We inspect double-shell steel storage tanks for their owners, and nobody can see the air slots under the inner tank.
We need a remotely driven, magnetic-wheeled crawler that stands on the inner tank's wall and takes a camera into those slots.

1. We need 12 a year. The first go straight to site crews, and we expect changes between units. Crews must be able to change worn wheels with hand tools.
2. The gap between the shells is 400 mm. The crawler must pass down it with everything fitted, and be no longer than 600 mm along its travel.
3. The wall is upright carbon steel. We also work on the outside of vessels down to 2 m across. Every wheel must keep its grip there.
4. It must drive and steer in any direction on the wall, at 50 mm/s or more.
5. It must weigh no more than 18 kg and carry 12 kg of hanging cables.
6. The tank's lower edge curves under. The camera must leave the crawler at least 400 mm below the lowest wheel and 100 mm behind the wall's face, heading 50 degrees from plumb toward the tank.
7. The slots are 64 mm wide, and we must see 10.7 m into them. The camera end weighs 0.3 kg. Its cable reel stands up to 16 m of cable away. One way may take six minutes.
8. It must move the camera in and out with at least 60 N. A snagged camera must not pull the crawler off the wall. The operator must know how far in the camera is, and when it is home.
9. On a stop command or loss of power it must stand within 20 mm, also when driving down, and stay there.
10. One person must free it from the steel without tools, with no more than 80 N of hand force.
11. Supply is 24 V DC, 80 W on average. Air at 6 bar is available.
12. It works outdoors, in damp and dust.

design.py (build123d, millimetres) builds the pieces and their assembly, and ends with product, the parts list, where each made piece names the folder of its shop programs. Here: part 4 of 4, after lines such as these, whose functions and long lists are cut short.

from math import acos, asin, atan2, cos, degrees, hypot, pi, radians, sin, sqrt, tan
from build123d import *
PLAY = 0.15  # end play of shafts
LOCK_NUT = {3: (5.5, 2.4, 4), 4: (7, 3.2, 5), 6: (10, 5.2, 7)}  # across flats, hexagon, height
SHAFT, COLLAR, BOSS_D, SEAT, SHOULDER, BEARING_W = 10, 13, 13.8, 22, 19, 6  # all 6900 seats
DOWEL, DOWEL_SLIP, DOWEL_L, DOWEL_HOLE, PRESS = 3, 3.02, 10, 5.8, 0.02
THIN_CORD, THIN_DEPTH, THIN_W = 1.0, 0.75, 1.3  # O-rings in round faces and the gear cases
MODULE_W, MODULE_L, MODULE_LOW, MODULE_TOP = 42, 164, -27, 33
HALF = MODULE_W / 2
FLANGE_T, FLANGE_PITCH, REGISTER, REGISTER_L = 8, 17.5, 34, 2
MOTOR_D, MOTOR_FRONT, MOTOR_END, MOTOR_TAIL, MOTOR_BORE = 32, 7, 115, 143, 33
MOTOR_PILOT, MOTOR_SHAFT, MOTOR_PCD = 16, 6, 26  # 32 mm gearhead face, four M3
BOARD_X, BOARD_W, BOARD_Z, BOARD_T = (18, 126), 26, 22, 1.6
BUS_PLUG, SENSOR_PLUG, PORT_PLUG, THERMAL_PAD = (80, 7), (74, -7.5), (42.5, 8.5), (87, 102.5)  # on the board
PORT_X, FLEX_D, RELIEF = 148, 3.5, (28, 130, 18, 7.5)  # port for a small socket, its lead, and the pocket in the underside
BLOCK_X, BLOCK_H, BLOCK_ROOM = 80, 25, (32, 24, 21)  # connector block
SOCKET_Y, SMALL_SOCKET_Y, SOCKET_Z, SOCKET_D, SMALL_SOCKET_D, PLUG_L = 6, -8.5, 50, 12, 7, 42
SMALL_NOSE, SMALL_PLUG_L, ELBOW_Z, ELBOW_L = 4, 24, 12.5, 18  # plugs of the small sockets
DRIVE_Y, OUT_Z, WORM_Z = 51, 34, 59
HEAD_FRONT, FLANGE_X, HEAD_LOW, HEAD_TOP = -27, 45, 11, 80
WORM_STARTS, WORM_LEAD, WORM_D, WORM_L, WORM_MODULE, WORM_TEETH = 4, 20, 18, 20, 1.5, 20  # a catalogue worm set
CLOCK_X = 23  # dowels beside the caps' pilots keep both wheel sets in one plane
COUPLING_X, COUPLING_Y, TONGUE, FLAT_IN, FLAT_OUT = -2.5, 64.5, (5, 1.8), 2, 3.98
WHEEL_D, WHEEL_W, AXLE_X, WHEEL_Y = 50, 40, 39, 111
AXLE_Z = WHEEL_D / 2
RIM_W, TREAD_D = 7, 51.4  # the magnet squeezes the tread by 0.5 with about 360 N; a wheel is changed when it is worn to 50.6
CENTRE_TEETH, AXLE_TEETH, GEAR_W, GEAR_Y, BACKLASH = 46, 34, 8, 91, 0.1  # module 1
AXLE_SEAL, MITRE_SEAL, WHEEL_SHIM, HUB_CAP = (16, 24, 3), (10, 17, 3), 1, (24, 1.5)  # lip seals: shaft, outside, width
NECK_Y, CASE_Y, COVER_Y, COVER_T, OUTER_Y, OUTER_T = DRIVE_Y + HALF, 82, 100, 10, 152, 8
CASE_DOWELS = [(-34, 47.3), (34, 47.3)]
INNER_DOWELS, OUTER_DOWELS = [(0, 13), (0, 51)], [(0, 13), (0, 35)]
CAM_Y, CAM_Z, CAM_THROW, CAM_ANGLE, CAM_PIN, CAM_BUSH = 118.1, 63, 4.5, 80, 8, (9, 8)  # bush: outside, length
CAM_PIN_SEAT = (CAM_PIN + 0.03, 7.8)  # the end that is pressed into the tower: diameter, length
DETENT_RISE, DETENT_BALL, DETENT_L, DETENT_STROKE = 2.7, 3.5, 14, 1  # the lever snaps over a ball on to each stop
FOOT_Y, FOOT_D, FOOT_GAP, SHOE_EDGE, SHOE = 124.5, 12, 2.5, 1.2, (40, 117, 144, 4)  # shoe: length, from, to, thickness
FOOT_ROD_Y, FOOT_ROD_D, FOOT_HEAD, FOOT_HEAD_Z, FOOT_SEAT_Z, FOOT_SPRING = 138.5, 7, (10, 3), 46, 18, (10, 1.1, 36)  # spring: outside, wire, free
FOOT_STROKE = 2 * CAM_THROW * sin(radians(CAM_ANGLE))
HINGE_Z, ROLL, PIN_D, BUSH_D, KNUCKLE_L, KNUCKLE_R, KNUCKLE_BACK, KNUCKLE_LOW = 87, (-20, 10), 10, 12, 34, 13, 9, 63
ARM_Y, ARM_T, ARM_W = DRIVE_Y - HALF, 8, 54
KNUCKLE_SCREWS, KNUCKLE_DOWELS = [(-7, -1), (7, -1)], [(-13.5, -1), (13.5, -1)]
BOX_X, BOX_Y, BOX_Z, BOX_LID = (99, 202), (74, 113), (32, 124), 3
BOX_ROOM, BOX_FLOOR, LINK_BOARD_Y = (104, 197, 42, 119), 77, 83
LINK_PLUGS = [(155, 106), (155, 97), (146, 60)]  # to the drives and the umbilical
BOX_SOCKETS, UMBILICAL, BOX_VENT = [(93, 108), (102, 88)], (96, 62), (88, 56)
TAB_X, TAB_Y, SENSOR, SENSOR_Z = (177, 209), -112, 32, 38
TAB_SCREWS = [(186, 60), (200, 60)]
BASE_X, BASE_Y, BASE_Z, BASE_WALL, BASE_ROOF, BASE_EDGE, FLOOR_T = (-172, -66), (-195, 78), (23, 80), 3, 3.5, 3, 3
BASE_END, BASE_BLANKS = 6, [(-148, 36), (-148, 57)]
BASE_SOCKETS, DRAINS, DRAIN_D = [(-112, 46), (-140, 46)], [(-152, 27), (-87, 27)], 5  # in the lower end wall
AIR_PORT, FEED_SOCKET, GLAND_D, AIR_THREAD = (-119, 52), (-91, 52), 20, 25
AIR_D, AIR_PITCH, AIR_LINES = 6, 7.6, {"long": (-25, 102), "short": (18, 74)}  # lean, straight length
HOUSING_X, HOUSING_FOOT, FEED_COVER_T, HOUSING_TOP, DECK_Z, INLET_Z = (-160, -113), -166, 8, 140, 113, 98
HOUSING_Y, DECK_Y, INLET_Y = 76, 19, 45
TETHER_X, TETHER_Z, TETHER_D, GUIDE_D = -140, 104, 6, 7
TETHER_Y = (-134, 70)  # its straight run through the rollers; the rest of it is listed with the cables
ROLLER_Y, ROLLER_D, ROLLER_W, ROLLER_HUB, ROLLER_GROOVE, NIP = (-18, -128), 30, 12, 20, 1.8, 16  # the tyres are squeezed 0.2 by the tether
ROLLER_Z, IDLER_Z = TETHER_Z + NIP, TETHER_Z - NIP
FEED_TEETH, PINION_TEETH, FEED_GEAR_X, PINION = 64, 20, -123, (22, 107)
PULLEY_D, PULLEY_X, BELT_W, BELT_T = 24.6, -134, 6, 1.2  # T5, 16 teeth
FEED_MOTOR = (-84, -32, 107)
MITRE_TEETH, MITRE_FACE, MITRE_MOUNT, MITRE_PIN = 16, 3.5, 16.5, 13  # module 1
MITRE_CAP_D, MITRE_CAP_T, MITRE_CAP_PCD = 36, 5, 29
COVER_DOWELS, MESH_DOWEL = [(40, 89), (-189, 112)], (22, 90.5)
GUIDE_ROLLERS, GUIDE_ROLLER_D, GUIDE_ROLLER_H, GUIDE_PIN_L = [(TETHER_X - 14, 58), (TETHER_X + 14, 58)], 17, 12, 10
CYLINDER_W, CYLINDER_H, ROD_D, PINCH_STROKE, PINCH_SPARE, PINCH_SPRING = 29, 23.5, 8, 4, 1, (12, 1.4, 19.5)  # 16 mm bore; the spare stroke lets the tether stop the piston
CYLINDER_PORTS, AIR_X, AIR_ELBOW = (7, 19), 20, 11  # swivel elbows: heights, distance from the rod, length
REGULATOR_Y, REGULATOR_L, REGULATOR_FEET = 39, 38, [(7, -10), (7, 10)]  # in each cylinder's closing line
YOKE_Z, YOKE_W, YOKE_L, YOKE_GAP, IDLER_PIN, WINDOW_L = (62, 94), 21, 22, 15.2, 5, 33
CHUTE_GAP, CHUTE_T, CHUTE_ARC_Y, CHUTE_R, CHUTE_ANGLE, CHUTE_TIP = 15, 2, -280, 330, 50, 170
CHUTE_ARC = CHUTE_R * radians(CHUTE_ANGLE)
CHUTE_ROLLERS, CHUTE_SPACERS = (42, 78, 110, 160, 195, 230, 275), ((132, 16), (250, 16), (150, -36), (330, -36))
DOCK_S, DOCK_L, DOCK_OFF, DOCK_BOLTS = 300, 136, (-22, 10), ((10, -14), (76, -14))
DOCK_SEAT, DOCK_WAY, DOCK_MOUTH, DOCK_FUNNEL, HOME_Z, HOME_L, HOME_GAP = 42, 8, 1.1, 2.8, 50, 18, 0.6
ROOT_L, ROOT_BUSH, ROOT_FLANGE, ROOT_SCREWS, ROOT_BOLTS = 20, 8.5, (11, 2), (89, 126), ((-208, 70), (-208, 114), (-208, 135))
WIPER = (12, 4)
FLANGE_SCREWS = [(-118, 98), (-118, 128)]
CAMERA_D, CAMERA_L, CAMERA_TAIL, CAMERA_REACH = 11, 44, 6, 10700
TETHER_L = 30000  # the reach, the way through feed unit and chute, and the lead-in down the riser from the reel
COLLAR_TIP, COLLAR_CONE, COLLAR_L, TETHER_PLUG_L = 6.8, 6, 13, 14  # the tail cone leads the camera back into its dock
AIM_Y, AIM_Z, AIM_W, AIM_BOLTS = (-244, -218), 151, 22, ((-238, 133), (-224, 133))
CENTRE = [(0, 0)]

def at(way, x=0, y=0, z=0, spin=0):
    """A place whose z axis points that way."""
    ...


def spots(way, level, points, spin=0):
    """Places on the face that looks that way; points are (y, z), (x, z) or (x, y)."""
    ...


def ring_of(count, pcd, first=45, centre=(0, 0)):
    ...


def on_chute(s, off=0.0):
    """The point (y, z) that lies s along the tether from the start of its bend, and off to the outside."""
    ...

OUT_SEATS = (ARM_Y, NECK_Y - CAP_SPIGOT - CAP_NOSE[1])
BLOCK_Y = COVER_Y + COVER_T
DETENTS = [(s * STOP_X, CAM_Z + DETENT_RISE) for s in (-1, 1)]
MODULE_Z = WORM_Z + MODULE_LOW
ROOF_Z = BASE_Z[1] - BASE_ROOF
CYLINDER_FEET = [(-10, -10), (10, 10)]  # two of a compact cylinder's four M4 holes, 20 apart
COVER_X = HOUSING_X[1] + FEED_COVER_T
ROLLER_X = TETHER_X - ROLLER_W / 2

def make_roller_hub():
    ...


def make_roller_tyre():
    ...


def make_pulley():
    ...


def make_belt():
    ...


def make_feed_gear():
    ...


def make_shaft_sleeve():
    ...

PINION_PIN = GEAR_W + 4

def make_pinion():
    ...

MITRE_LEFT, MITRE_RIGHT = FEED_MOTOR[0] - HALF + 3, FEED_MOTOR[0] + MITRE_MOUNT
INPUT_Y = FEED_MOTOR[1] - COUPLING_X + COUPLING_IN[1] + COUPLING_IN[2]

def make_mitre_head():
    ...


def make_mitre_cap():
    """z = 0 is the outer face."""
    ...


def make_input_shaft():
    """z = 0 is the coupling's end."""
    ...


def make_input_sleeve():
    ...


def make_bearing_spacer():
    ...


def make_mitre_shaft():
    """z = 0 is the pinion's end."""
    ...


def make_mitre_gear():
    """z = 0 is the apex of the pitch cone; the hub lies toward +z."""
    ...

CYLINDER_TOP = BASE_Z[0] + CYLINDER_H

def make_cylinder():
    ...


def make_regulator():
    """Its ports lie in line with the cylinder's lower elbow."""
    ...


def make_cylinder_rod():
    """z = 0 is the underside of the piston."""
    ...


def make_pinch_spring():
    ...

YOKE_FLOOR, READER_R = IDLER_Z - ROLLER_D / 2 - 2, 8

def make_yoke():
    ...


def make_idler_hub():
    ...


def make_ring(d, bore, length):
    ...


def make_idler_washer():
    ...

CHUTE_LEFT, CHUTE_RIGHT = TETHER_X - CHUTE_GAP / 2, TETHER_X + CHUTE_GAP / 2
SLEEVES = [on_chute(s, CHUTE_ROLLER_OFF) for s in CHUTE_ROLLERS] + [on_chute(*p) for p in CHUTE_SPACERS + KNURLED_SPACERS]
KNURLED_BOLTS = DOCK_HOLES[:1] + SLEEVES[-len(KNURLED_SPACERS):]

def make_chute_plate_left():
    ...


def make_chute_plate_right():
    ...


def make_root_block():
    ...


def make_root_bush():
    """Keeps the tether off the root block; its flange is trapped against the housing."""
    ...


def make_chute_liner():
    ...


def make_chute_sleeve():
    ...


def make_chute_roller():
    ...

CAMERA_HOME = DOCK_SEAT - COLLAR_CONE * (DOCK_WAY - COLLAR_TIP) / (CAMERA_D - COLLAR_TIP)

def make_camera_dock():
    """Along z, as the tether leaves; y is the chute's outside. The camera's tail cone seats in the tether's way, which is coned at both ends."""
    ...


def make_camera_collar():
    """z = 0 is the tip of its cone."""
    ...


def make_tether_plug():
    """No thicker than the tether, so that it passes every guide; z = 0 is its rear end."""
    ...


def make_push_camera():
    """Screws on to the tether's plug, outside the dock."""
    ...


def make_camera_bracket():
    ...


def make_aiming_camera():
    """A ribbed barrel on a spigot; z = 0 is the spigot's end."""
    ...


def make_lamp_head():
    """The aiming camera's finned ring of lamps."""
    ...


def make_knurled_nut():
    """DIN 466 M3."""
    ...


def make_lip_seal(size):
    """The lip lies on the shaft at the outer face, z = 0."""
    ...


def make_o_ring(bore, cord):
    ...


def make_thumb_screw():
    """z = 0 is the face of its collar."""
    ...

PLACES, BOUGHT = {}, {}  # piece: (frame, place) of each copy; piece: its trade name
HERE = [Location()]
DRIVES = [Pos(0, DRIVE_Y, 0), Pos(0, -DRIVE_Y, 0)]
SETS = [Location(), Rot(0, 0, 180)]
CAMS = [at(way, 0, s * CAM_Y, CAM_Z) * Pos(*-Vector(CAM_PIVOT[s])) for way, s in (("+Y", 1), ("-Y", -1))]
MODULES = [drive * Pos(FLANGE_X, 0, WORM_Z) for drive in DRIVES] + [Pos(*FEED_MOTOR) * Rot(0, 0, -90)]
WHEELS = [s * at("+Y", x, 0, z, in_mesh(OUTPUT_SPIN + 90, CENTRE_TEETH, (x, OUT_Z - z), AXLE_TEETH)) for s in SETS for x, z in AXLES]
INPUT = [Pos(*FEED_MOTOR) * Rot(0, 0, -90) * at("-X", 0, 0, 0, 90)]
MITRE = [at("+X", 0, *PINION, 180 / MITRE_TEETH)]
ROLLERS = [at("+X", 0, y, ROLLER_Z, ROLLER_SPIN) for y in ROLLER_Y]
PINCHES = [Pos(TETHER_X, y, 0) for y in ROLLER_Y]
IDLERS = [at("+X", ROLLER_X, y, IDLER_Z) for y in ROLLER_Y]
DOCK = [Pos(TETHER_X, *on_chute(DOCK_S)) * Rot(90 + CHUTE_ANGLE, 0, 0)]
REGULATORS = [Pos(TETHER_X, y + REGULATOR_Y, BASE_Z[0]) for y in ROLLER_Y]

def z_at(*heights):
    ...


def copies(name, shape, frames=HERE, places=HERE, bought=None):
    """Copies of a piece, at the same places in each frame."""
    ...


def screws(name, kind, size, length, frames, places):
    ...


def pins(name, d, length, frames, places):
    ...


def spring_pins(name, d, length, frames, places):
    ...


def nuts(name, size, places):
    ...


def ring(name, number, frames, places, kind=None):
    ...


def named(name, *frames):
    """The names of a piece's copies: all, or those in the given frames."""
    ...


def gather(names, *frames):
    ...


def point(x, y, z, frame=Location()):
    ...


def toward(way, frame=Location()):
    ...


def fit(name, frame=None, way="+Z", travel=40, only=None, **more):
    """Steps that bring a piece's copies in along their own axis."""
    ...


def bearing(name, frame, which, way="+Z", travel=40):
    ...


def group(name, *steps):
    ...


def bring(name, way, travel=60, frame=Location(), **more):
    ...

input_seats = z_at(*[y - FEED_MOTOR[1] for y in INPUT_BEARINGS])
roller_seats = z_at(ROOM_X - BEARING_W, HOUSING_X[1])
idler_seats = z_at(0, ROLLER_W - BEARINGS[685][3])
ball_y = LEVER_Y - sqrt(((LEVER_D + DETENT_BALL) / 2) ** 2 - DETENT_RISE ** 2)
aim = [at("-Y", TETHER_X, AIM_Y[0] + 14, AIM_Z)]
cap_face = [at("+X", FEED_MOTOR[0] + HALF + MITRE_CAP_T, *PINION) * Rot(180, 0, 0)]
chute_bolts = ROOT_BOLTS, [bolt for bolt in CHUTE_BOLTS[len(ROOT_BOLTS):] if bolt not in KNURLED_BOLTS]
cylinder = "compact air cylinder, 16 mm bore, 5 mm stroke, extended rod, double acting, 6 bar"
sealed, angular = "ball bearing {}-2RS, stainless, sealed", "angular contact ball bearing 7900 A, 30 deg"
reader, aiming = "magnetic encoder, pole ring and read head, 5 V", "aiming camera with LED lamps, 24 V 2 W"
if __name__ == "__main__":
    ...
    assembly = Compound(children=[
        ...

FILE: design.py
        *ring("Roller bearing outer ring", 6900, ROLLERS, roller_seats, sealed),  # Roller bearing outer ring
        *ring("Roller bearing inner ring", 6900, ROLLERS, roller_seats, sealed),  # Roller bearing inner ring
        *copies("Roller hub", make_roller_hub(), ROLLERS, z_at(ROLLER_X)),  # Roller hub
        *copies("Roller tyre", make_roller_tyre(), [r * Pos(0, 0, ROLLER_X) for r in ROLLERS] + IDLERS),  # Roller tyre
        *copies("Pulley", make_pulley(), ROLLERS, z_at(PULLEY_X), "timing pulley T5, 16 teeth, bore 10 with keyway"),  # Pulley
        *copies("Belt", make_belt(), bought="timing belt T5-300, 6 wide"),  # Belt
        *copies("Feed gear", make_feed_gear(), ROLLERS[:1], z_at(FEED_GEAR_X)),  # Feed gear
        *copies("Shaft sleeve", make_shaft_sleeve(), ROLLERS[1:], z_at(FEED_GEAR_X)),  # Shaft sleeve
        *copies("Mitre head", make_mitre_head()),  # Mitre head
        *pins("Mesh dowel", DOWEL, DOWEL_L, HERE, spots("-X", COVER_X + DOWEL_L / 2, [MESH_DOWEL])),  # Mesh dowel
        *copies("Mitre seal", make_lip_seal(MITRE_SEAL), MITRE, z_at(MITRE_LEFT - MITRE_SEAL[2] - 0.3), "shaft lip seal G 10 x 17 x 3, NBR"),  # Mitre seal
        *copies("Mitre cap seal", make_o_ring(SEAT, THIN_CORD), cap_face, z_at(MITRE_CAP_T + THIN_DEPTH / 2), "ORING 22x1"),  # Mitre cap seal
        *copies("Mitre cap", make_mitre_cap(), HERE, cap_face),  # Mitre cap
        *screws("Mitre cap screw", "ISO7380", 3, 10, cap_face, spots("-Z", 0, ring_of(4, MITRE_CAP_PCD))),  # Mitre cap screw
        *copies("Input shaft", make_input_shaft(), INPUT, z_at(INPUT_Y + 0.2 - FEED_MOTOR[1])),  # Input shaft
        *copies("Input sleeve", make_input_sleeve(), INPUT, z_at(REGISTER_L + PLAY)),  # Input sleeve
        *copies("Bearing spacer", make_bearing_spacer(), INPUT, [input_seats[0] * Pos(0, 0, BEARING_W)]),  # Bearing spacer
        *ring("Input bearing outer ring", 6900, INPUT, input_seats),  # Input bearing outer ring
        *ring("Input bearing inner ring", 6900, INPUT, input_seats),  # Input bearing inner ring
        *copies("Mitre gear", make_mitre_gear(), [INPUT[0] * at("-Z", 0, 0, PINION[0] - FEED_MOTOR[1]), MITRE[0] * Pos(0, 0, FEED_MOTOR[0])], HERE, "mitre gear, module 1, 16 teeth, hardened steel"),  # Mitre gear
        *spring_pins("Mitre pin", 2, 12, [INPUT[0] * Pos(0, 0, PINION[0] - FEED_MOTOR[1] - MITRE_PIN), MITRE[0] * Pos(0, 0, FEED_MOTOR[0] + MITRE_PIN)], [at("+X", -6)]),  # Mitre pin

        *copies("Mitre shaft", make_mitre_shaft(), MITRE, z_at(FEED_GEAR_X)),  # Mitre shaft
        *ring("Mitre bearing outer ring", 6900, MITRE, z_at(MITRE_LEFT)),  # Mitre bearing outer ring
        *ring("Mitre bearing inner ring", 6900, MITRE, z_at(MITRE_LEFT)),  # Mitre bearing inner ring
        *ring("Cap bearing outer ring", 696, MITRE, z_at(MITRE_RIGHT + PLAY)),  # Cap bearing outer ring
        *ring("Cap bearing inner ring", 696, MITRE, z_at(MITRE_RIGHT + PLAY)),  # Cap bearing inner ring
        *copies("Pinion", make_pinion(), MITRE, z_at(FEED_GEAR_X)),  # Pinion
        *spring_pins("Pinion pin", 2.5, 14, MITRE, [at("+X", -7, 0, FEED_GEAR_X + PINION_PIN)]),  # Pinion pin
        *copies("Pinch cylinder", make_cylinder(), PINCHES, z_at(BASE_Z[0]), cylinder),  # Pinch cylinder
        *copies("Cylinder rod", make_cylinder_rod(), PINCHES, z_at(CYLINDER_TOP - 13), cylinder),  # Cylinder rod
        *screws("Cylinder screw", "ISO10642", 4, 10, PINCHES, spots("-Z", BASE_Z[0] - FLOOR_T, CYLINDER_FEET)),  # Cylinder screw
        *copies("Pinch regulator", make_regulator(), REGULATORS, HERE, "miniature pressure regulator, preset and sealed at 2 bar, relieving, with return check valve, 6 mm push-in"),  # Pinch regulator
        *screws("Regulator screw", "ISO10642", 3, 10, REGULATORS, spots("-Z", -FLOOR_T, REGULATOR_FEET)),  # Regulator screw
        *copies("Pinch spring", make_pinch_spring(), PINCHES, z_at(CYLINDER_TOP)),  # Pinch spring
        *copies("Yoke", make_yoke(), PINCHES),  # Yoke
        *screws("Yoke screw", "ISO4762", 4, 12, PINCHES, z_at(YOKE_FLOOR - 4.2)),  # Yoke screw
        *copies("Idler hub", make_idler_hub(), IDLERS),  # Idler hub
        *ring("Idler bearing outer ring", 685, IDLERS, idler_seats, sealed),  # Idler bearing outer ring
        *ring("Idler bearing inner ring", 685, IDLERS, idler_seats, sealed),  # Idler bearing inner ring
        *copies("Idler washer", make_idler_washer(), IDLERS, [at("-Z"), Pos(0, 0, ROLLER_W)], "bearing spacer ring 5 x 7 x 1.5, stainless"),  # Idler washer
        *pins("Idler pin", IDLER_PIN, 20, IDLERS, z_at(ROLLER_W / 2 - 10)),  # Idler pin
        *copies("Pole ring", make_ring(19, 13, 0.8), IDLERS[1:], z_at(ROLLER_W), reader),  # Pole ring
        *copies("Read head", make_ring(3.96, 0, 3), IDLERS[1:], [Pos(0, -READER_R, (ROLLER_W + YOKE_GAP) / 2)], reader),  # Read head
        *copies("Tether", make_ring(TETHER_D, 0, TETHER_Y[1] - TETHER_Y[0]), HERE, [at("+Y", TETHER_X, TETHER_Y[0], TETHER_Z)], f"glass-fibre push cable 6 mm with video cores, {TETHER_L / 1000:g} m"),  # Tether
        *copies("Root block", make_root_block()),  # Root block
        *copies("Root bush", make_root_bush(), HERE, spots("-Y", BASE_Y[0] - 0.1, [(TETHER_X, TETHER_Z)])),  # Root bush
        *copies("Tether wiper", make_lip_seal((TETHER_D + 0.2, *WIPER)), HERE, spots("+Y", BASE_Y[0] - ROOT_L, [(TETHER_X, TETHER_Z)]), "rod wiper 6 x 12 x 4, NBR"),  # Tether wiper
        *screws("Root screw", "ISO4762", 5, 25, HERE, spots("-Y", BASE_Y[0] - ROOT_L + 5.5, [(TETHER_X, z) for z in ROOT_SCREWS])),  # Root screw
        *copies("Chute plate left", make_chute_plate_left()),  # Chute plate left
        *copies("Chute plate right", make_chute_plate_right()),  # Chute plate right
        *screws("Chute flange screw", "ISO7380", 3, 8, HERE, spots("-Y", BASE_Y[0] - CHUTE_T, FLANGE_SCREWS)),  # Chute flange screw
        *copies("Chute liner", make_chute_liner()),  # Chute liner
        *copies("Chute sleeve", make_chute_sleeve(), HERE, spots("+X", CHUTE_LEFT, SLEEVES)),  # Chute sleeve
        *copies("Chute roller", make_chute_roller(), spots("+X", CHUTE_LEFT + 0.3, SLEEVES[:len(CHUTE_ROLLERS)])),  # Chute roller
        *[c for bolts in chute_bolts for c in screws("Chute screw", "ISO7380", 3, 25, HERE, spots("+X", CHUTE_RIGHT + CHUTE_T, bolts))],  # Chute screw
        *[c for bolts in (*chute_bolts, KNURLED_BOLTS) for c in nuts("Chute nut", 3, spots("-X", CHUTE_LEFT - CHUTE_T, bolts))],  # Chute nut
        *screws("Long chute screw", "ISO7380", 3, 35, HERE, spots("+X", CHUTE_RIGHT + CHUTE_T, KNURLED_BOLTS)),  # Long chute screw
        *copies("Knurled nut", make_knurled_nut(), HERE, spots("-X", CHUTE_LEFT - CHUTE_T - LOCK_NUT[3][2], KNURLED_BOLTS), "DIN466 M3"),  # Knurled nut
        *copies("Camera dock", make_camera_dock(), DOCK),  # Camera dock
        *copies("Home sensor", make_ring(5, 0, HOME_L), DOCK, [at("-Y", 0, -CAMERA_D / 2 - HOME_GAP, HOME_Z)], "inductive proximity switch M5 x 0.5, range 1.5 mm, 24 V 10 mA, three-core lead, IP67, with thread lock"),  # Home sensor
        *copies("Tether plug", make_tether_plug(), DOCK, z_at(CAMERA_HOME + COLLAR_L - CAMERA_TAIL - TETHER_PLUG_L), "end fitting of the push cable, 6 mm, with M5 x 0.5 nose and spring contacts, IP68"),  # Tether plug
        *copies("Push camera", make_push_camera(), DOCK, z_at(CAMERA_HOME + COLLAR_L - CAMERA_TAIL), "push camera 11 mm with LED ring, 5 V 1 W"),  # Push camera
        *copies("Camera collar", make_camera_collar(), DOCK, z_at(CAMERA_HOME)),  # Camera collar
        *copies("Camera bracket", make_camera_bracket()),  # Camera bracket
        *copies("Aiming camera", make_aiming_camera(), aim, HERE, aiming),  # Aiming camera
        *copies("Lamp head", make_lamp_head(), aim, z_at(41), aiming),  # Lamp head
        *copies("Thumb screw", make_thumb_screw(), HERE, spots("+Y", AIM_Y[1], [(TETHER_X, AIM_Z)]), "thumb screw M4 x 20 with a long neck, stainless"),  # Thumb screw
    ])

    ALU, STAINLESS, FREE_CUTTING, GEAR_STEEL = "aluminium 6061-T6", "stainless steel 304", "stainless steel 303", "case-hardening steel 16MnCr5"
    made = {
        (ALU, "#232326 anodised aluminium"): "Motor housing, Motor lid, End cover, Connector block, Worm head, Nose block, Bearing cap, Blind cap, Gear case, Case cover, Hinge arm, Hinge fork, "
        "Bridge post, Pillar, Link box, Box lid, Feed housing, Feed cover, Strap, Mitre head, Mitre cap, Root block",
        (ALU, "#45454a anodised aluminium"): "Lifter block, Outer plate, Hub cap",
        (ALU, "aluminium"): "Knuckle, Bridge, Spine bar, Feed base, Feed floor, Feed mount, Camera bracket, Roller hub, Idler hub, Shaft sleeve, Input sleeve, Bearing spacer, Yoke, Guide roller",
        ("aluminium 7075-T6", "aluminium"): "Feed gear",
        ("aluminium 5052-H32", "aluminium"): "Saddle plate, Saddle, Chute plate left, Chute plate right",
        (STAINLESS, "stainless steel"): "Cam A, Cam B, Lever, Gusset, Lifter shoe, Top bracket A, Top bracket B, Rear plate, Cross plate, Box plate, Sensor tab, "
        "Foot spring, Pinch spring",
        (FREE_CUTTING, "stainless steel"): "Axle, Pivot pin, Cam pin, Foot rod, Stay A, Stay B, Rear spacer, Long spacer, Roller shaft, Input shaft, Mitre shaft, Pinion, "
        "Chute sleeve, Camera collar",
        ("alloy steel 42CrMo4", "steel"): "Output shaft, Worm shaft",
        (GEAR_STEEL, "steel"): "Centre gear, Axle gear",
        ("mild steel S235", "nickel"): "Pole disc",
        ("phosphor bronze", "bronze"): "Pivot bush, Lifter foot",
        ("TPU", "#a9804f plastic"): "Tread, Roller tyre",
        ("acetal (POM)", "black plastic"): "Tether guide, Gear guard, Root bush, Chute liner, Chute roller, Camera dock",
        ("FR4", "green"): "Driver board, Link board",
    }
    pieces = {name: {"folder": name.lower().replace(" ", "_"), "material": material, "finish": finish} for (material, finish), names in made.items() for name in names.split(", ")}
    pieces |= {name: {"bought": trade, "finish": "stainless steel"} for name, trade in BOUGHT.items()}

    def describe(names, **words):
        for name in names.split(", "):
            pieces[name].update(words)

    def thread(male, d, pitch, start, end, points=CENTRE):
        return [{"male": male, "d": d, "pitch": pitch, "from": [*p, start], "to": [*p, end]} for p in points]

    describe("Lid screw, Deck screw, Mitre cap screw", finish="blackened steel")
    describe("Flange seal, Lid seal, Block seal, End seal, Cap seal, Neck seal, Nose seal, Case seal, Axle seal, Mitre seal, Mitre cap seal, Box seal, Tether wiper, Hinge buffer", material="rubber NBR", finish="black rubber")
    describe("Belt", material="TPU", finish="black rubber")
    describe("Gearmotor", grams=560, finish="black paint", threads=thread(False, 3, 0.5, 2, 8, ring_of(4, MOTOR_PCD)))
    describe("Pulley", material=ALU, finish="aluminium")
    describe("Motor hub, Input hub, Output hub, Centre hub, Output key, Axle key", material="steel C45", finish="steel")
    describe("Input disc, Output disc, Worm wheel", material="phosphor bronze", finish="bronze")
    describe("Worm", material=GEAR_STEEL, finish="steel")
    describe("Cam bush", material="acetal (POM)", finish="grey plastic")
    describe("Detent", threads=thread(True, 6, 1, 0, -DETENT_L))
    describe("Bus socket, Box socket", finish="nickel", threads=thread(True, SOCKET_D, 1, 0, -7) + thread(False, 9, 0.5, 2, -3.5))
    describe("Sensor socket, Port socket, Base socket", grams=3, finish="nickel", threads=thread(True, SMALL_SOCKET_D, 0.5, 0, -7) + thread(False, SMALL_NOSE, 0.5, 2, -3.5))
    describe("Socket cap", material="PA6", finish="black plastic", threads=thread(True, SMALL_NOSE, 0.5, 0, 5))
    describe("Chute plug, Inclinometer plug", grams=4, finish="black plastic", threads=thread(True, SMALL_NOSE, 0.5, 0, 5))
    describe("Port plug", threads=thread(True, SMALL_SOCKET_D, 0.5, 0, -8))
    describe("Box vent", material="PA6", finish="black plastic", threads=thread(True, 12, 1.5, 0, -5))
    describe("Umbilical socket", grams=25, finish="nickel", threads=thread(True, GLAND_D, 1.5, 0, -8))
    describe("Jumper plug", grams=20, finish="nickel", threads=thread(True, 9, 0.5, 0, 5))
    describe("Vent plug", grams=1, threads=thread(True, 5, 0.8, 0, -5))
    describe("Feed socket", grams=20, material="PA6", finish="white plastic", threads=thread(True, GLAND_D, 1.5, 0, -10))
    describe("Air manifold", grams=8, material="acetal (POM)", finish="white plastic", threads=thread(True, AIR_THREAD, 1.5, 0, -BASE_END))
    describe("Long air line, Short air line", material="PA6", finish="white plastic", tube=AIR_D)
    describe("Air coupler", grams=4, material="PBT-GF30", finish="#2487b8 plastic")
    describe("Ring magnet", grams=181, finish="nickel")
    describe("Guide roller screw", threads=thread(True, 5, 0.8, 0, -9.5))
    describe("Thumb screw", threads=thread(True, 4, 0.7, 0, -20))
    describe("Inclinometer", grams=60, finish="#55574f paint", threads=[{"male": False, "d": 3, "pitch": 0.5, "from": [x, TAB_Y, z], "to": [x, TAB_Y - 8, z]} for x, z in TAB_SCREWS])
    describe("Level vial", grams=1, material="acrylic", finish="#d6e03a plastic")
    describe("Mitre gear", finish="steel")
    describe("Pinch cylinder", grams=50, material=ALU, finish="aluminium", threads=thread(False, 4, 0.7, 0, 9, CYLINDER_FEET))
    describe("Cylinder rod", grams=12, threads=thread(False, 4, 0.7, YOKE_Z[0] - CYLINDER_TOP + 13, YOKE_Z[0] - CYLINDER_TOP + 4))
    describe("Pinch regulator", grams=30, material=ALU, finish="aluminium", threads=thread(False, 3, 0.5, 0, 9, REGULATOR_FEET))
    describe("Pole ring, Read head", material="PA6", finish="black plastic")
    describe("Thermal pad", material="silicone", finish="grey rubber")
    describe("Tether", material="PA6-GF30", finish="#26262a plastic")  # a glass-fibre rod and copper cores in a plastic jacket
    describe("Push camera", grams=20, finish="black paint", threads=thread(False, 5, 0.5, 0, CAMERA_TAIL))
    describe("Tether plug", threads=thread(True, 5, 0.5, TETHER_PLUG_L, TETHER_PLUG_L + 5))
    describe("Home sensor", grams=2, threads=thread(True, 5, 0.5, 0, HOME_L))
    describe("Aiming camera", grams=35, finish="#a08c78 anodised aluminium", threads=thread(False, 4, 0.7, 0, 11))
    describe("Lamp head", grams=30, finish="#55585c anodised aluminium")

    input_train = "Gearmotor shaft, Motor hub, Input disc, Input hub"
    bodies = {"frame": [], "drive A": gather(
        "Motor housing, Gearmotor, Gearmotor screw, Thermal pad, Driver board, Board screw, Lid seal, Motor lid, Lid screw, Block seal, Connector block, Block screw, Bus socket, Sensor socket, "
        "Socket cap, Vent plug, End seal, End cover, End screw, Port plug, Flange seal, Flange screw, Worm head, Clock dowel, Worm bearing outer ring, Worm shim, Nose seal, Nose block, Nose screw, "
        "Attachment bolt, Attachment nut, Blind cap, Bearing cap, Cap seal, Neck seal, Output bearing outer ring, Gear case, Case cover, Case seal, Case screw, Case dowel, Tie screw, "
        "Centre bearing outer ring, Lifter block, Inner dowel, Outer dowel, Outer plate, Wheel set screw, Stop pin, Detent, Foot spring, Cam pin, Cam clip, Top bracket A, Bracket screw, "
        "Accessory screw, Stay A, Stay screw, Hinge arm, Knuckle, Knuckle screw, Knuckle dowel, Pivot bush, Box plate, Box plate screw, Link box, Link board, Link board screw, Box seal, "
        "Box lid, Box lid screw, Box socket, Umbilical socket, Box vent", 0)
        + gather("Axle bearing outer ring, Cover bearing outer ring, Axle seal, Hub cap", 0, 1) + named("Jumper plug", 0, 2, 3)}
    joints, couples, stops, followers, springs, drives = [], [], [], [], [], []

    def joint(name, on, members, place, way, kind="hinge", **more):
        bodies[name] = members
        joints.append({"name": name, "type": kind, "on": on, "moves": name, "at": point(*place), "axis": toward(way), **more})

    def couple(follows, drive, ratio, follower, driver, **more):
        couples.append({"follows": follows, "drive": drive, "ratio": ratio, "between": [follower, driver], **more})

    # The wall under the wheels sets the roll; off the wall, two rubber springs keep the drives level.
    joints.append({"name": "module roll", "type": "hinge", "on": "frame", "moves": "drive A", "at": point(0, 0, HINGE_Z), "axis": toward("+X"), "range": list(ROLL), "holds_by": ["Hinge buffer-1", "Knuckle-1"]})
    stops += [{"joint": "module roll", "at": angle, "between": ["Knuckle-1", screw]} for angle, screw in zip(ROLL, named("Short stop screw, thread lock") + named("Stop screw, thread lock"))]
    # Worm set: 6.8 N m rated and 12.9 peak; its thrust, 810 N at most, goes into two angular contact bearings. Keys bear 100 MPa at most.
    # Each shoe lifts both wheels of its side by 6 mm, where a tenth of their pull is left; a lever takes about 60 N.
    WHEEL_SPEED = round(degrees(60 / AXLE_Z))  # 60 mm/s
    for k, (side, s, carrier) in enumerate((("A", 1, "drive A"), ("B", -1, "frame"))):
        front, rear = (0, 1) if s > 0 else (3, 2)
        for end, n, x in (("front", front, -AXLE_X), ("rear", rear, AXLE_X)):
            joint(f"{end} wheel {side}", carrier, gather("Axle, Axle key, Wheel key, Axle gear, Axle clip, Axle bearing inner ring, Cover bearing inner ring, Wheel shim, Pole disc, Ring magnet, Tread", n), (x, s * FOOT_Y, AXLE_Z), "+Y")
        joint(f"output {side}", carrier, gather("Output shaft, Output key, Worm wheel, Output bearing inner ring, Output hub, Output disc, Centre hub, Centre gear, "
                                                "Centre bearing inner ring", k), (0, s * DRIVE_Y, OUT_Z), "+Y")
        joint(f"worm {side}", carrier, gather(input_train + ", Worm, Worm shaft, Worm pin, Worm bearing inner ring", k), (0, s * DRIVE_Y, WORM_Z), "+X")
        couple(f"output {side}", f"front wheel {side}", -AXLE_TEETH / CENTRE_TEETH, f"Centre gear-{k + 1}", f"Axle gear-{front + 1}")
        couple(f"rear wheel {side}", f"output {side}", -CENTRE_TEETH / AXLE_TEETH, f"Axle gear-{rear + 1}", f"Centre gear-{k + 1}")
        couple(f"worm {side}", f"output {side}", -WORM_TEETH / WORM_STARTS, f"Worm-{k + 1}", f"Worm wheel-{k + 1}")
        drives.append({"joint": f"front wheel {side}", "by": gather("Gearmotor, Gearmotor shaft", k), "rated": 5, "peak": 9.5, "speed": WHEEL_SPEED, "brake": True})
        lifter, lever, balls = f"lifter {side}", f"Lever-{k + 1}", named("Detent ball", k)
        joint(lifter, carrier, named(f"Cam {side}") + gather("Cam bush, Cam roller inner ring, Lever, Gusset", k), (0, s * CAM_Y, CAM_Z), "+Y", range=[0, 180], holds_by=[balls[::s][0], lever])
        joint(f"cam roller {side}", lifter, named("Cam roller outer ring", k), tuple(CAMS[k].position), "+Y")
        joint(f"foot {side}", carrier, gather("Lifter foot, Foot rod, Lifter shoe, Shoe screw", k), (0, s * FOOT_Y, FOOT_SEAT_Z), "-Z", "slide", range=[0, round(FOOT_STROKE + 0.2, 1)])
        stops += [{"joint": lifter, "at": angle, "between": [lever, pin]} for angle, pin in zip((0, 180), named("Stop pin", k)[::s])]
        followers.append({"joint": f"foot {side}", "between": gather("Lifter foot, Cam roller outer ring", k), "toward": -1})
        springs.append({"copy": f"Foot spring-{k + 1}", "from": [carrier, point(0, s * FOOT_ROD_Y, FOOT_SEAT_Z)], "to": [f"foot {side}", point(0, s * FOOT_ROD_Y, FOOT_HEAD_Z)]})
        for n, (ball, (x, z)) in enumerate(zip(balls, DETENTS)):
            joint(f"detent {side}{n + 1}", carrier, [ball], (s * x, s * ball_y, z), "-Y" if s > 0 else "+Y", "slide", range=[-0.1, DETENT_STROKE - 0.1])
            followers.append({"joint": f"detent {side}{n + 1}", "between": [ball, lever], "toward": -1})

    # Feed gear and pinion stand out of close slots, under a guard, with their mesh inside the housing's wall.
    joint("feed", "frame", gather("Roller shaft, Roller key, Roller bearing inner ring, Roller hub, Roller tyre, Pulley, Feed gear", 0), (TETHER_X, ROLLER_Y[0], ROLLER_Z), "-X")
    joint("second roller", "frame", gather("Roller shaft, Roller key, Roller bearing inner ring, Roller hub, Roller tyre, Pulley", 1) + named("Shaft sleeve"), (TETHER_X, ROLLER_Y[1], ROLLER_Z), "-X")
    joint("mitre output", "frame", gather("Mitre shaft, Mitre bearing inner ring, Cap bearing inner ring, Pinion, Pinion pin") + gather("Mitre gear, Mitre pin", 1), (FEED_MOTOR[0], *PINION), "-X")
    joint("mitre input", "frame", gather(input_train, 2) + gather("Input shaft, Input bearing inner ring, Mitre gear, Mitre pin", 0), FEED_MOTOR, "+Y")
    couples.append({"follows": "second roller", "drive": "feed", "between": named("Pulley")[::-1], "belt": "Belt-1"})
    couple("mitre output", "feed", -FEED_TEETH / PINION_TEETH, "Pinion-1", "Feed gear-1")
    couple("mitre input", "mitre output", -1, "Mitre gear-1", "Mitre gear-2")
    drives.append({"joint": "feed", "by": gather("Gearmotor, Gearmotor shaft", 2), "rated": 2, "peak": 4, "speed": 180, "brake": True})
    # At 6 bar a cylinder opens with 90 N. Its sealed regulator lets it close with 40 N only, and its spring adds 28 N. The tether stops it at 0, short of its stroke's end.
    # So the tyres slip at about 80 N, whatever the supply; a snagged camera then pulls the front lower wheel with 135 N, and its magnet holds 355 N.
    for k, y in enumerate(ROLLER_Y):
        pinch = f"pinch {k + 1}"
        joint(pinch, "frame", gather("Cylinder rod, Yoke, Yoke screw, Idler pin, Idler washer, Idler bearing inner ring", k) + named("Read head")[:k], (TETHER_X, y, CYLINDER_TOP), "-Z", "slide", range=[-PINCH_SPARE, PINCH_STROKE])
        joint(f"idler {k + 1}", pinch, gather("Idler hub, Idler bearing outer ring", k) + named("Roller tyre", k + 2) + named("Pole ring")[:k], (TETHER_X, y, IDLER_Z), "+X")
        joint(f"guide roller {k + 1}", "frame", named("Guide roller", k), (*GUIDE_ROLLERS[k], TETHER_Z), "+Z")
        springs.append({"copy": f"Pinch spring-{k + 1}", "from": ["frame", point(TETHER_X, y, CYLINDER_TOP)], "to": [pinch, point(TETHER_X, y, YOKE_Z[0])]})
        drives.append({"joint": pinch, "by": gather("Pinch cylinder, Cylinder rod", k), "rated": 90, "peak": 90, "speed": 50})
    for k, place in enumerate(SLEEVES[:len(CHUTE_ROLLERS)]):
        joint(f"chute roller {k + 1}", "frame", named("Chute roller", k), (TETHER_X, *place), "+X")
    joint("tether", "frame", named("Tether"), (TETHER_X, ROLLER_Y[1], TETHER_Z), "-Y", "slide", range=[0, CAMERA_REACH], comes_out=True)
    couples.append({"follows": "tether", "drive": "second roller", "between": ["Tether-1", "Roller tyre-2"], "friction": True})
    couples.append({"follows": "idler 2", "drive": "tether", "between": ["Roller tyre-4", "Tether-1"], "friction": True})
    joint("camera", "frame", gather("Push camera, Camera collar, Tether plug"), (TETHER_X, *on_chute(DOCK_S + CAMERA_HOME)), (0, -cos(radians(CHUTE_ANGLE)), -sin(radians(CHUTE_ANGLE))), "slide", range=[0, CAMERA_REACH], comes_out=True)
    couples.append({"follows": "camera", "drive": "tether", "ratio": 1, "cable": True})
    stops.append({"joint": "camera", "at": 0, "between": ["Camera collar-1", "Camera dock-1"]})

    def joined(a, b, how):
        """Each copy of a with the copy of b in the same frame."""
        return [[x, y, how] for k in sorted({frame for frame, _ in PLACES[a]}) for x in named(a, k) for y in named(b, k)]

    # Bearings slide on between shoulders and run in grease, as the sealed gears do. Every screw without a lock nut is fitted with thread lock, which also seals it.
    # A wheel is one bonded spare part: it slides off its axle once the outer plate is off.
    joins = (joined("Pole disc", "Ring magnet", "glue") + joined("Pole disc", "Tread", "glue") + joined("Ring magnet", "Tread", "glue")
             + joined("Gusset", "Lever", "weld") + joined("Saddle", "Saddle plate", "weld")  # TIG
             + [[copy, f"Cam {side}-1", how] for k, side in enumerate("AB") for names, how in (("Lever", "weld"), ("Cam bush, Cam roller inner ring", "press")) for copy in gather(names, k)]
             + [[f"{name}-{n + 1}", f"{holder}-{n // 2 + 1}", how] for n in range(len(WHEELS)) for name, holder, how in (("Axle seal", "Case cover", "press"), ("Hub cap", "Outer plate", "glue"))]
             + joined("Stop pin", "Lifter block", "press") + joined("Cam pin", "Lifter block", "press") + joined("Case dowel", "Gear case", "press") + joined("Inner dowel", "Lifter block", "press")
             + joined("Outer dowel", "Lifter block", "press") + joined("Cover dowel", "Feed housing", "press") + joined("Pivot bush", "Knuckle", "press")
             + joined("Clock dowel", "Worm head", "press") + joined("Knuckle dowel", "Knuckle", "press") + joined("Mesh dowel", "Mitre head", "press") + joined("Worm pin", "Worm shaft", "press")
             + joined("Hinge buffer", "Hinge fork", "press") + joined("Mitre seal", "Mitre head", "press") + joined("Tether wiper", "Root block", "press")
             + joined("Idler pin", "Yoke", "press") + joined("Pinion pin", "Mitre shaft", "press") + joined("Roller hub", "Roller tyre", "glue") + joined("Thermal pad", "Motor housing", "glue")
             + [["Mitre pin-1", "Input shaft-1", "press"], ["Mitre pin-2", "Mitre shaft-1", "press"], ["Pole ring-1", "Idler hub-2", "glue"], ["Read head-1", "Yoke-2", "glue"],
                ["Level vial-1", "Feed housing-1", "glue"], ["Camera collar-1", "Push camera-1", "glue"]]
             + [[f"Idler hub-{k + 1}", f"Roller tyre-{k + 3}", "glue"] for k in (0, 1)]
             + [[line, other, "press"] for line, coupler in zip(gather("Long air line, Short air line"), named("Air coupler")) for other in (coupler, "Air manifold-1")])

    # Rails. 24 V, 5 A: umbilical socket > link board (8 A fuse, surge diode, soft start, two force-guided relays in series) > one jumper to each drive (4 A fuse).
    # The operator's stop loop holds both relays; their break contacts go back up the umbilical, and a welded one bars the restart.
    # Either relay, once dropped, discharges the drives' rail through 4.7 ohms: that slows the motors and drops their brakes, also going down.
    # 24 V, 2.6 A: the feed motor's bus socket > feed driver board; its stop relay and the air valves stand at the operator's station.
    # 24 V, 0.1 A and 5 V, 0.02 A, not cut by the stop: feed socket > aiming camera and home sensor (each by a plug in the base), and tether encoder. The station counts the encoder, and zeroes it at home.
    # 5 V, 0.1 A: each driver board's step-down converter > its controller, RS-485 link, encoder, sensor socket and port.
    # Each driver board: H-bridge limited to 2.4 A > motor lead; low-side switch > brake, and A/B inputs < encoder, by the encoder lead.
    # Inclinometer > plug > port socket of drive B > its board's port header. Push camera and its LEDs: through the tether's plug, from its reel.
    def cable(d, finish, body, *points, frame=Location()):
        """Points are (x, y, z, way), with a body of their own if the cable changes over."""
        return {"d": d, "finish": finish, "through": [[p[4] if len(p) > 4 else body, point(*p[:3], frame), toward(p[3] if isinstance(p[3], str) else tuple(Vector(p[3]).normalized()), frame)] for p in points]}

    PALE, BLACK, TETHER = "#ddd8c4 plastic", "black rubber", "#26262a plastic"
    board_top, lane_z, plug_end = BOARD_Z + BOARD_T, MODULE_TOP - 2.2, PLUG_L + 2
    block_plug, box_plug, plug_z = FLANGE_X + BLOCK_X + HALF + plug_end, BOX_X[1] + plug_end, WORM_Z + SOCKET_Z
    port_x, elbow_z, chute_plug = FLANGE_X + PORT_X, MODULE_Z + 3 - ELBOW_Z, BASE_Y[0] - SMALL_PLUG_L - 2
    along = lambda s: (0, -cos(min(s, CHUTE_ARC) / CHUTE_R), -sin(min(s, CHUTE_ARC) / CHUTE_R))
    cables = [
        cable(6, PALE, "drive A", (box_plug, *BOX_SOCKETS[0], "+X"), (260, 92, 111, (1, -0.1, 0.3)), (283, 65, 130, (0, -1, 0.4)), (257, 39, 141, (-1, -0.1, 0)), (224, 47, 131, (-1, 0.35, -0.65)), (block_plug, DRIVE_Y + SOCKET_Y, plug_z, "-X")),
        cable(6, PALE, "drive A", (box_plug, *BOX_SOCKETS[1], "+X"), (275, 104, 90, (1, 0, 0.1)), (305, 80, 98, (0, -1, 0.2)), (277, 59, 106, (-1, 0, 0.15)), (244, 57, 110, (-1, -0.25, 0.05)),
              (220, 14, 112, (-0.25, -1, 0), "frame"), (212, -24, 110, (-0.3, -1, 0), "frame"), (block_plug, SOCKET_Y - DRIVE_Y, plug_z, "-X", "frame")),
        cable(TETHER_D, TETHER, "frame", (TETHER_X, HOUSING_Y, TETHER_Z, "-Y"), (TETHER_X, TETHER_Y[1], TETHER_Z, "-Y", "tether")),
        cable(TETHER_D, TETHER, "frame", (TETHER_X, TETHER_Y[0], TETHER_Z, "-Y", "tether"),
              *[(TETHER_X, *on_chute(CHUTE_ARC * f), along(CHUTE_ARC * f)) for f in (0.1, 0.3, 0.5, 0.75, 1)],
              (TETHER_X, *on_chute(DOCK_S + CAMERA_HOME + COLLAR_L - CAMERA_TAIL - TETHER_PLUG_L), along(CHUTE_ARC), "camera")),
        cable(FLEX_D, BLACK, "frame", (port_x, TAB_Y - SENSOR / 2, SENSOR_Z, "-Z"), (port_x, TAB_Y - 2, elbow_z, "+Y"), (port_x, -DRIVE_Y - ELBOW_L, elbow_z, "+Y")),
        cable(2, BLACK, "frame", (PORT_X, 0, MODULE_LOW + 7, "+Z"), (PORT_X, 0, 20, "+Z"), (PORT_X - 12, 0, lane_z, "-X"), (BLOCK_X, 0, lane_z, "-X"), (PORT_PLUG[0] + 12, PORT_PLUG[1] - 3, lane_z, "-X"),
              (*PORT_PLUG, board_top + 3, (-1, 0.3, -1)), frame=MODULES[1]),
        cable(FLEX_D, BLACK, "frame", (BASE_SOCKETS[0][0], chute_plug, BASE_SOCKETS[0][1], "-Y"), (CHUTE_RIGHT + 4, -258, 76, "+Z"), (CHUTE_RIGHT + 4, -264, 122, "+Z"),
              (TETHER_X + 6, -264, AIM_Z - 9, (-0.6, 0, 1))),
        cable(3, BLACK, "frame", (BASE_SOCKETS[1][0], chute_plug, BASE_SOCKETS[1][1], "-Y"), *[(TETHER_X, *on_chute(s, -27), along(s)) for s in range(0, 300, 50)],
              (TETHER_X, *on_chute(DOCK_S + HOME_Z - 20, -42), along(DOCK_S)), (TETHER_X, *on_chute(DOCK_S + HOME_Z, -CAMERA_D / 2 - HOME_GAP - HOME_L), (0, -tan(radians(CHUTE_ANGLE)), 1))),
        *[cable(2.5, BLACK, "frame", (x, BASE_Y[0] + 7, z, "+Y"), (lane, -140, height, "+Y"), (lane, 30, height, "+Y"), (FEED_SOCKET[0] + 2, BASE_Y[1] - 10, height, "+Y"))
          for (x, z), lane, height in zip(BASE_SOCKETS, (-86, -90), (49, 53))],
        cable(1.5, BLACK, "frame", (TETHER_X + YOKE_W / 2, ROLLER_Y[1], IDLER_Z - READER_R, "+X", "pinch 2"), (TETHER_X + YOKE_W / 2 + 6, ROLLER_Y[1], ROOF_Z - 2, "-Z"), (-112, -120, 62, (1, 1, -0.2)),
              (-95, -80, 58, "+Y"), (-95, 30, 58, "+Y"), (FEED_SOCKET[0] - 3, BASE_Y[1] - 10, FEED_SOCKET[1] + 4, "+Y")),
    ]
    for module, carrier in zip(MODULES, ("drive A", "frame", "frame")):
        cables += [cable(2.5, BLACK, carrier, (MOTOR_TAIL - 3, y, 12, "+Z"), (MOTOR_TAIL - 3, y, 19, "+Z"), (MOTOR_TAIL - 11, 1.3 * y, 27, "-X"), (BOARD_X[1], 1.5 * y, board_top + 2, "-X"), frame=module) for y in (-5, 5)]
        cables += [cable(d, BLACK, carrier, (BLOCK_X + HALF - 7, y, SOCKET_Z, "-X"), (*plug, SOCKET_Z - 13, "-Z"), (*plug, board_top + 3, "-Z"), frame=module)
                   for d, y, plug in ((3.5, SOCKET_Y, BUS_PLUG), (2, SMALL_SOCKET_Y, SENSOR_PLUG))]
    cables += [cable(d, BLACK, "drive A", (BOX_X[1] - 7, y, z, "-X"), (u + 13, BOX_Y[1] - 7, v, "-X"), (u, LINK_BOARD_Y + BOARD_T + 3, v, "-Y"))
               for d, (y, z), (u, v) in zip((3.5, 3.5, 4.5), [*BOX_SOCKETS, UMBILICAL], LINK_PLUGS)]
    # The four air lines run on through the entry plate: the lower port of each cylinder closes it, through its regulator.
    air_x, air_lane, (closing, opening) = TETHER_X + AIR_X, TETHER_X + AIR_X + 12, [BASE_Z[0] + z for z in CYLINDER_PORTS]
    for y, side in zip(ROLLER_Y, (-1, 1)):
        cables.append(cable(AIR_D, "white plastic", "frame", (air_x, y + AIR_ELBOW, closing, "+Y"), (air_x, y + REGULATOR_Y - REGULATOR_L / 2, closing, "+Y")))
        for start, z, up in ((y + REGULATOR_Y + REGULATOR_L / 2, closing, -1), (y + AIR_ELBOW, opening, 1)):
            way = [(air_lane, -34, z, "+Y"), (air_lane, 16, z, "+Y")] if side > 0 else []
            cables.append(cable(AIR_D, "white plastic", "frame", (air_x, start, z, "+Y"), *way, (AIR_PORT[0] + side * AIR_PITCH / 2, BASE_Y[1] - BASE_END, AIR_PORT[1] + up * AIR_PITCH / 2, "+Y")))

    # Bearings, seals, spacers and nuts are held by hand or by grease until the next step shuts them in.
    def module_steps(k):
        return (fit("Motor housing", k) + [{**fit("Gearmotor", k, travel=170)[0], "put": gather("Gearmotor, Gearmotor shaft", k)}] + fit("Gearmotor screw", k)
                + (fit("Port socket") if k == 1 else fit("Port plug", k // 2)) + fit("Thermal pad", k) + fit("Driver board", k) + fit("Board screw", k) + group(f"lid {k}", fit("Motor lid", k), fit("Lid seal", k, "-Z"))
                + bring(f"lid {k}", "+Z") + fit("Lid screw", k)
                + group(f"block {k}", fit("Connector block", k), fit("Bus socket", k), fit("Sensor socket", k), fit("Socket cap", k), fit("Vent plug", k), fit("Block seal", k, "-Z")) + bring(f"block {k}", "+Z")
                + fit("Block screw", k) + fit("Motor hub", k, "-Z") + fit("Input disc", k) + fit("Flange seal", k, "-Z") + fit("End seal", k)
                + (fit("End cover", k, "+X") + fit("End screw", k // 2) if k != 1 else []))

    def axle_key(n):
        """Goes along the axle, under the cover's lip, and down into its seat."""
        return [{"put": named("Axle key", n), "path": [toward((2.5, 0, 0), WHEELS[n]), toward((0, 0, -20), WHEELS[n])]}]

    def drive_steps(k):
        side, frame = "AB"[k], SETS[k]
        wheels = [n + 2 * k for n in (0, 1)]
        steps = group(f"module {side}", module_steps(k))
        for n in wheels:
            steps += group(f"wheel {n}", fit("Pole disc", n, only=0), fit("Ring magnet", n), fit("Tread", n), fit("Pole disc", n, "-Z", only=1))
        steps += group(f"lifter {side}", fit(f"Cam {side}"), fit("Lever", k, "-X"), fit("Gusset", k), fit("Cam bush", k), bearing("Cam roller", k, 0, "-Z"))
        steps += group(f"outer plate {side}", fit("Outer plate", k), *[bearing("Axle bearing", n, 0, "-Z") + fit("Hub cap", n, "-Z") for n in wheels])
        steps += group(f"lifter block {side}", fit("Lifter block", k), fit("Inner dowel", k, "-Z"), fit("Outer dowel", k), fit("Stop pin", k),
                       fit("Foot spring", k, travel=70), fit("Foot rod", k, travel=90), fit("Lifter foot", k, "-Z", 50), fit("Lifter shoe", k, "-Z"), fit("Shoe screw", k),
                       *[[{**fit("Detent", k, "-Z", only=n)[0], "put": [named(name, k)[n] for name in ("Detent", "Detent ball")]}] for n in (0, 1)],
                       fit("Cam pin", k), bring(f"lifter {side}", "+Y", 60, frame), fit("Cam clip", k, "-X", 14))
        steps += group(f"gear case {side}", fit("Gear case", k), bearing("Centre bearing", k, 0), fit("Case dowel", k))
        steps += group(f"wheel set {side}", fit("Case cover", k), fit("Case seal", k), bearing("Centre bearing", k, 1, "-Z"),
                       *[bearing("Cover bearing", n, 0) + fit("Axle seal", n, "-Z") + fit("Axle", n, travel=50) + axle_key(n) + fit("Axle gear", n, "-Z") + fit("Axle clip", n, "-X", 16) for n in wheels],
                       fit("Centre gear", k, "-Z"), bring(f"gear case {side}", "-Y", 40, frame), fit("Case screw", k), fit("Centre hub", k, "-Z"), *[fit("Wheel key", n, travel=10) for n in wheels],
                       bring(f"lifter block {side}", "+Y", 70, frame), *[bring(f"wheel {n}", "+Y", 80, frame) + fit("Wheel shim", n) for n in wheels],
                       bring(f"outer plate {side}", "+Y", 30, frame), fit("Wheel set screw", k, travel=70))
        for n, cap in enumerate(("Blind cap", "Bearing cap")):
            steps += group(f"cap {side}{n}", fit(cap, k), bearing("Output bearing", k, n, "-Z" if n else "+Z"), fit("Cap seal", k, only=n))
        steps += group(f"output {side}", fit("Output shaft", k), fit("Output key", k), fit("Worm wheel", k))
        steps += group(f"worm {side}", fit("Worm shaft", k), fit("Worm", k, travel=60), fit("Worm pin", k))
        hinge = (group("hinge A", fit("Knuckle"), fit("Pivot bush", way="-Z"), fit("Knuckle dowel"), fit("Hinge arm", way="-Z"), fit("Knuckle screw")) if k == 0
                 else group("hinge B", fit("Hinge fork"), fit("Short stop screw, thread lock"), fit("Stop screw, thread lock"), fit("Hinge buffer")))
        return steps + hinge + group(
            f"drive {side}", fit("Worm head", k), fit("Clock dowel", k), bearing("Worm bearing", k, 1, "-Z", 70), bring(f"cap {side}0", "-Y", 30, frame), bring(f"output {side}", "+Y", 60, frame),
            bring(f"cap {side}1", "+Y", 40, frame), fit("Neck seal", k, "-Z"), fit("Output hub", k, "-Z"), fit("Output disc", k), bring(f"wheel set {side}", "+Y", 40, frame),
            bring(f"hinge {side}", "-Y", 30, frame), fit("Tie screw", k, travel=70), bring(f"worm {side}", "-X", 70, lead=WORM_LEAD, at=point(0, 0, WORM_Z, DRIVES[k])),
            bearing("Worm bearing", k, 0, "-Z"), fit("Worm shim", k, "-Z"), fit("Nose seal", k, "-Z"), fit("Input hub", k, "-Z"),
            bring(f"module {side}", "+X", 40), fit("Flange screw", k, travel=20), fit("Nose block", k, "-X", 20), fit("Nose screw", k),
            fit(f"Top bracket {side}"), fit("Bracket screw", k), fit(f"Stay {side}", way="-Z", travel=20), fit("Stay screw", k), fit("Accessory screw", k))

    order = drive_steps(0) + drive_steps(1)
    order += group("link box", fit("Link box"), fit("Box socket"), fit("Umbilical socket"), fit("Box vent"), fit("Link board", travel=50), fit("Link board screw", travel=50), fit("Box seal", way="-Z"), fit("Box lid", way="+Y"), fit("Box lid screw"))
    order += group("sensor", fit("Sensor tab"), fit("Inclinometer", way="-Y"), fit("Sensor screw"))
    order += group("saddle", fit("Saddle plate"), fit("Saddle", way="+X"))
    for k in (0, 1):
        order += group(f"roller {k}", fit("Roller shaft", k), fit("Roller key", k), fit("Roller hub", k), fit("Roller tyre", k, travel=50))
        order += group(f"idler {k}", fit("Idler hub", k), fit("Roller tyre", k + 2), bearing("Idler bearing", k, 0, "-Z"), bearing("Idler bearing", k, 1), fit("Idler washer", k), fit("Pole ring") if k else [])
    order += group("feed housing", fit("Feed housing"), fit("Cover dowel"), fit("Tether guide", way="+X", travel=50), fit("Guide screw", travel=50),
                   *[bearing("Roller bearing", k, 0, travel=50) + bring(f"roller {k}", "+X") for k in (0, 1)],
                   group("belt drive", fit("Pulley"), [{"put": ["Belt-1"], "in_place": "wound"}]),  # the closed belt is looped over its loose pulleys
                   bring("belt drive", "+X", 40), fit("Feed gear"), fit("Shaft sleeve"),
                   group("feed cover", fit("Feed cover"), *[bearing("Roller bearing", k, 1, "-Z") for k in (0, 1)]), bring("feed cover", "+X", 20), fit("Cover screw"),
                   fit("Guide roller"), fit("Guide roller screw"), fit("Level vial", way="+Y"))
    order += group("feed module", module_steps(2))
    order += group("mitre shaft", fit("Mitre shaft"), fit("Mitre gear", 1), fit("Mitre pin", 1))
    order += group("input shaft", fit("Input shaft"), bearing("Input bearing", 0, 0, "-Z"), fit("Bearing spacer"), bearing("Input bearing", 0, 1), fit("Mitre gear", 0, "-Z"), fit("Mitre pin", 0), fit("Input hub", 2, "-Z"))
    order += group("mitre cap", fit("Mitre cap"), bearing("Cap bearing", 0, 0, "-Z"), fit("Mitre cap seal"))

    order += group("feed drive", fit("Mitre head"), fit("Mesh dowel"), bearing("Mitre bearing", 0, 0, travel=50), bring("mitre shaft", "+X", 70), fit("Mitre seal", way="-Z"),
                   fit("Pinion", way="-Z"), fit("Pinion pin"), bring("input shaft", "-Y"), fit("Input sleeve", way="-Z"),
                   bring("feed module", "-Y", 40), fit("Flange screw", 2, travel=20), bring("mitre cap", "+X", 20), fit("Mitre cap screw"))
    order += group("pinch units", fit("Feed floor"), *[
        [{"put": gather("Pinch cylinder, Cylinder rod", k), "from": toward("+Z"), "travel": 20}] + fit("Cylinder screw", k) + fit("Pinch spring", k) + fit("Yoke", k) + fit("Yoke screw", k)
        + bring(f"idler {k}", "+Z", 40) + fit("Idler pin", k, travel=25) for k in (0, 1)], fit("Read head", travel=10), fit("Pinch regulator"), fit("Regulator screw"))
    order += group("dock", fit("Camera dock"), fit("Home sensor"))
    order += group("chute", fit("Chute plate right"), fit("Chute screw", 1, travel=30), fit("Long chute screw"), fit("Camera bracket", way="-X"), fit("Chute liner", way="-X"), bring("dock", "-X", 40),
                   fit("Chute sleeve", way="-Z"), fit("Chute roller", way="-Z"), fit("Chute plate left", way="-X"), fit("Chute nut", 1), fit("Chute nut", 2), fit("Knurled nut"))
    order += group("push camera", fit("Push camera"), fit("Camera collar", way="-Z"), fit("Tether plug", way="-Z"))
    order += group("feed unit", fit("Feed base"), fit("Feed socket"), fit("Air manifold"), fit("Base socket"), bring("feed housing", "+Z", 20), fit("Deck screw"), bring("feed drive", "+X", 30), fit("Housing screw", travel=70), fit("Gear guard"), fit("Guard screw"),
                   bring("pinch units", "-Z", 90), fit("Floor screw"), *[fit("Long spacer", only=n) for n in (4, 5)], fit("Strap", way="-Z"), fit("Strap foot screw"), fit("Strap top screw"),
                   fit("Feed mount", way="+X", travel=20), fit("Mount screw"), fit("Bridge post"), fit("Tongue screw"), group("root", fit("Root block"), fit("Root bush", way="-Z", travel=25), fit("Tether wiper", way="-Z")),
                   bring("root", "-Y", 20), fit("Root screw"), bring("chute", "-Y", 30),
                   fit("Chute flange screw"), fit("Chute screw", 0, travel=30), fit("Chute nut", 0), fit("Blank screw", travel=10), fit("Chute plug", travel=10),
                   [{"put": gather("Aiming camera, Lamp head"), "from": toward("-Y"), "travel": 20}], fit("Thumb screw", travel=25), bring("push camera", "+Z", 170, DOCK[0]), fit("Tether", travel=215),
                   *[fit(line, only=n, travel=12) for line in ("Long air line", "Short air line") for n in (0, 1)], fit("Air coupler", travel=15))
    order += (bring("drive B", "+Z") + bring("drive A", "+Y", 40) + fit("Pivot pin", way="-Z", travel=65) + fit("Pivot clip", way="-X", travel=20)
              + bring("link box", "+Y", 20) + fit("Box plate", way="-Z") + fit("Box plate screw") + bring("sensor", "-Z", 20) + fit("Tab screw, thread lock")
              + fit("End cover", 1, "+X") + fit("Rear plate", way="+X") + fit("Spine bar", travel=70) + fit("Spine screw") + fit("Rear spacer") + fit("Cross plate", way="+X") + fit("Rear screw")
              + [step for n, way in enumerate(("-Y", "-Y", "-X", "-X")) for step in fit("Long spacer", only=n) + fit("Saddle nut", way=way, travel=50, only=n)]
              + bring("saddle", "+X", 20) + fit("Saddle screw")
              + bring("feed unit", "-X", 50) + fit("Attachment bolt", travel=50) + fit("Attachment nut", travel=12) + fit("Pillar") + fit("Bridge") + fit("Bridge screw") + fit("Post screw") + fit("Pillar screw", travel=60)
              + fit("Jumper plug", travel=10) + fit("Inclinometer plug", travel=10))

    def dowelled(d, *rows):
        """Dowel holes are held to a close position, so that both pins of a pair go in."""
        return {"general": "ISO 2768-mK", "features": [{"at": list(place.position), "d": d, "position": 0.03} for row in rows for place in spots(*row)]}

    def flats(z):
        return {"general": "ISO 2768-mK", "features": [{"at": [*p, z], "place": 0.025} for p in ring_of(4, 2 * FLAT_OUT, 0)]}

    tolerances = {
        "Worm head": dowelled(DOWEL - PRESS, ("+Y", HALF - 2, [(CLOCK_X, OUT_Z)]), ("-Y", 2 - HALF, [(-CLOCK_X, OUT_Z)])),
        "Hinge arm": dowelled(DOWEL_SLIP, ("+Y", ARM_Y - 2, [(-CLOCK_X, OUT_Z)]), ("+Z", KNUCKLE_LOW - 2, KNUCKLE_DOWELS)),
        "Hinge fork": dowelled(DOWEL_SLIP, ("-Y", 2 - ARM_Y, [(CLOCK_X, OUT_Z)])),
        "Knuckle": dowelled(DOWEL - PRESS, ("-Z", KNUCKLE_LOW + 2, KNUCKLE_DOWELS)),
        "Mitre head": dowelled(DOWEL - PRESS, ("-X", COVER_X + 2, [MESH_DOWEL])),
        "Gear case": dowelled(DOWEL - PRESS, ("+Y", COVER_Y - 2, CASE_DOWELS)),
        "Case cover": dowelled(DOWEL_SLIP, ("-Y", COVER_Y + 2, CASE_DOWELS), ("+Y", BLOCK_Y - 2, INNER_DOWELS)),
        "Lifter block": dowelled(DOWEL - PRESS, ("-Y", BLOCK_Y + 2, INNER_DOWELS), ("+Y", OUTER_Y - 2, OUTER_DOWELS)),
        "Outer plate": dowelled(DOWEL_SLIP, ("-Y", OUTER_Y + 2, OUTER_DOWELS)),
        "Feed housing": dowelled(DOWEL - PRESS, ("+X", HOUSING_X[1] - 2, COVER_DOWELS)),
        "Feed cover": dowelled(DOWEL_SLIP, ("-X", HOUSING_X[1] + 2, COVER_DOWELS)),
        "Cam pin": {"general": "ISO 2768-mK", "features": [{"at": [CAM_PIN_SEAT[0] / 2, 0, CAM_PIN_SEAT[1] / 2], "size": "js7"}]},
        "Centre gear": flats(2),
        "Output shaft": flats(COUPLING_Y - OUT_SEATS[0] + 2),
        "Tread": {"general": "ISO 2768-mK", "features": [{"at": [TREAD_D / 2, 0, RIM_W], "size": [-0.1, 0.1]}]},
        "Pole disc": {"general": "ISO 2768-mK", "features": [{"at": [WHEEL_D / 2, 0, RIM_W / 2], "size": "h9"}]},
    }
    tolerances["Gear case"]["features"] += dowelled(DOWEL_SLIP, ("-Y", NECK_Y + 2, [(CLOCK_X, OUT_Z)]))["features"]

    product = {
        "name": "Magnetic-wheel tank inspection crawler with camera feed unit",
        "yearly": 12,
        "pieces": pieces, "bodies": bodies, "joins": joins, "joints": joints, "stops": stops, "couples": couples, "followers": followers, "springs": springs,
        "bends": [[buffer, "Knuckle-1"] for buffer in named("Hinge buffer")], "cables": cables, "drives": drives, "order": order, "tolerances": tolerances,
        "tools": [{"on": "Push camera-1", "at": point(TETHER_X, *on_chute(DOCK_S + CAMERA_HOME + COLLAR_L + CAMERA_L)), "payload_kg": 0.3}],
        "stands": False, "mounted": named("Pole disc"),  # nothing is fixed: the magnets hold it on the tank's wall with about 1,400 N, and it rolls there
        "show": [
            {"move": {"front wheel A": -270, "front wheel B": -270}, "seconds": 2},
            {"move": {"front wheel A": -330, "front wheel B": -210, "module roll": -10}, "seconds": 0.6},
            {"move": {"module roll": 0, "pinch 1": PINCH_STROKE, "pinch 2": PINCH_STROKE}, "seconds": 0.4},
            {"move": {"pinch 1": 0, "pinch 2": 0}, "seconds": 0.2},
            {"move": {"feed": 720}, "seconds": 1.6},
            {"move": {"feed": 0}, "seconds": 1.2},
            {"move": {"lifter A": 180, "lifter B": 180}, "seconds": 1},
        ],
        "spec": {"grams": 14000, "volts": 24, "watts": 80, "use": "industrial, outdoor"},
    }
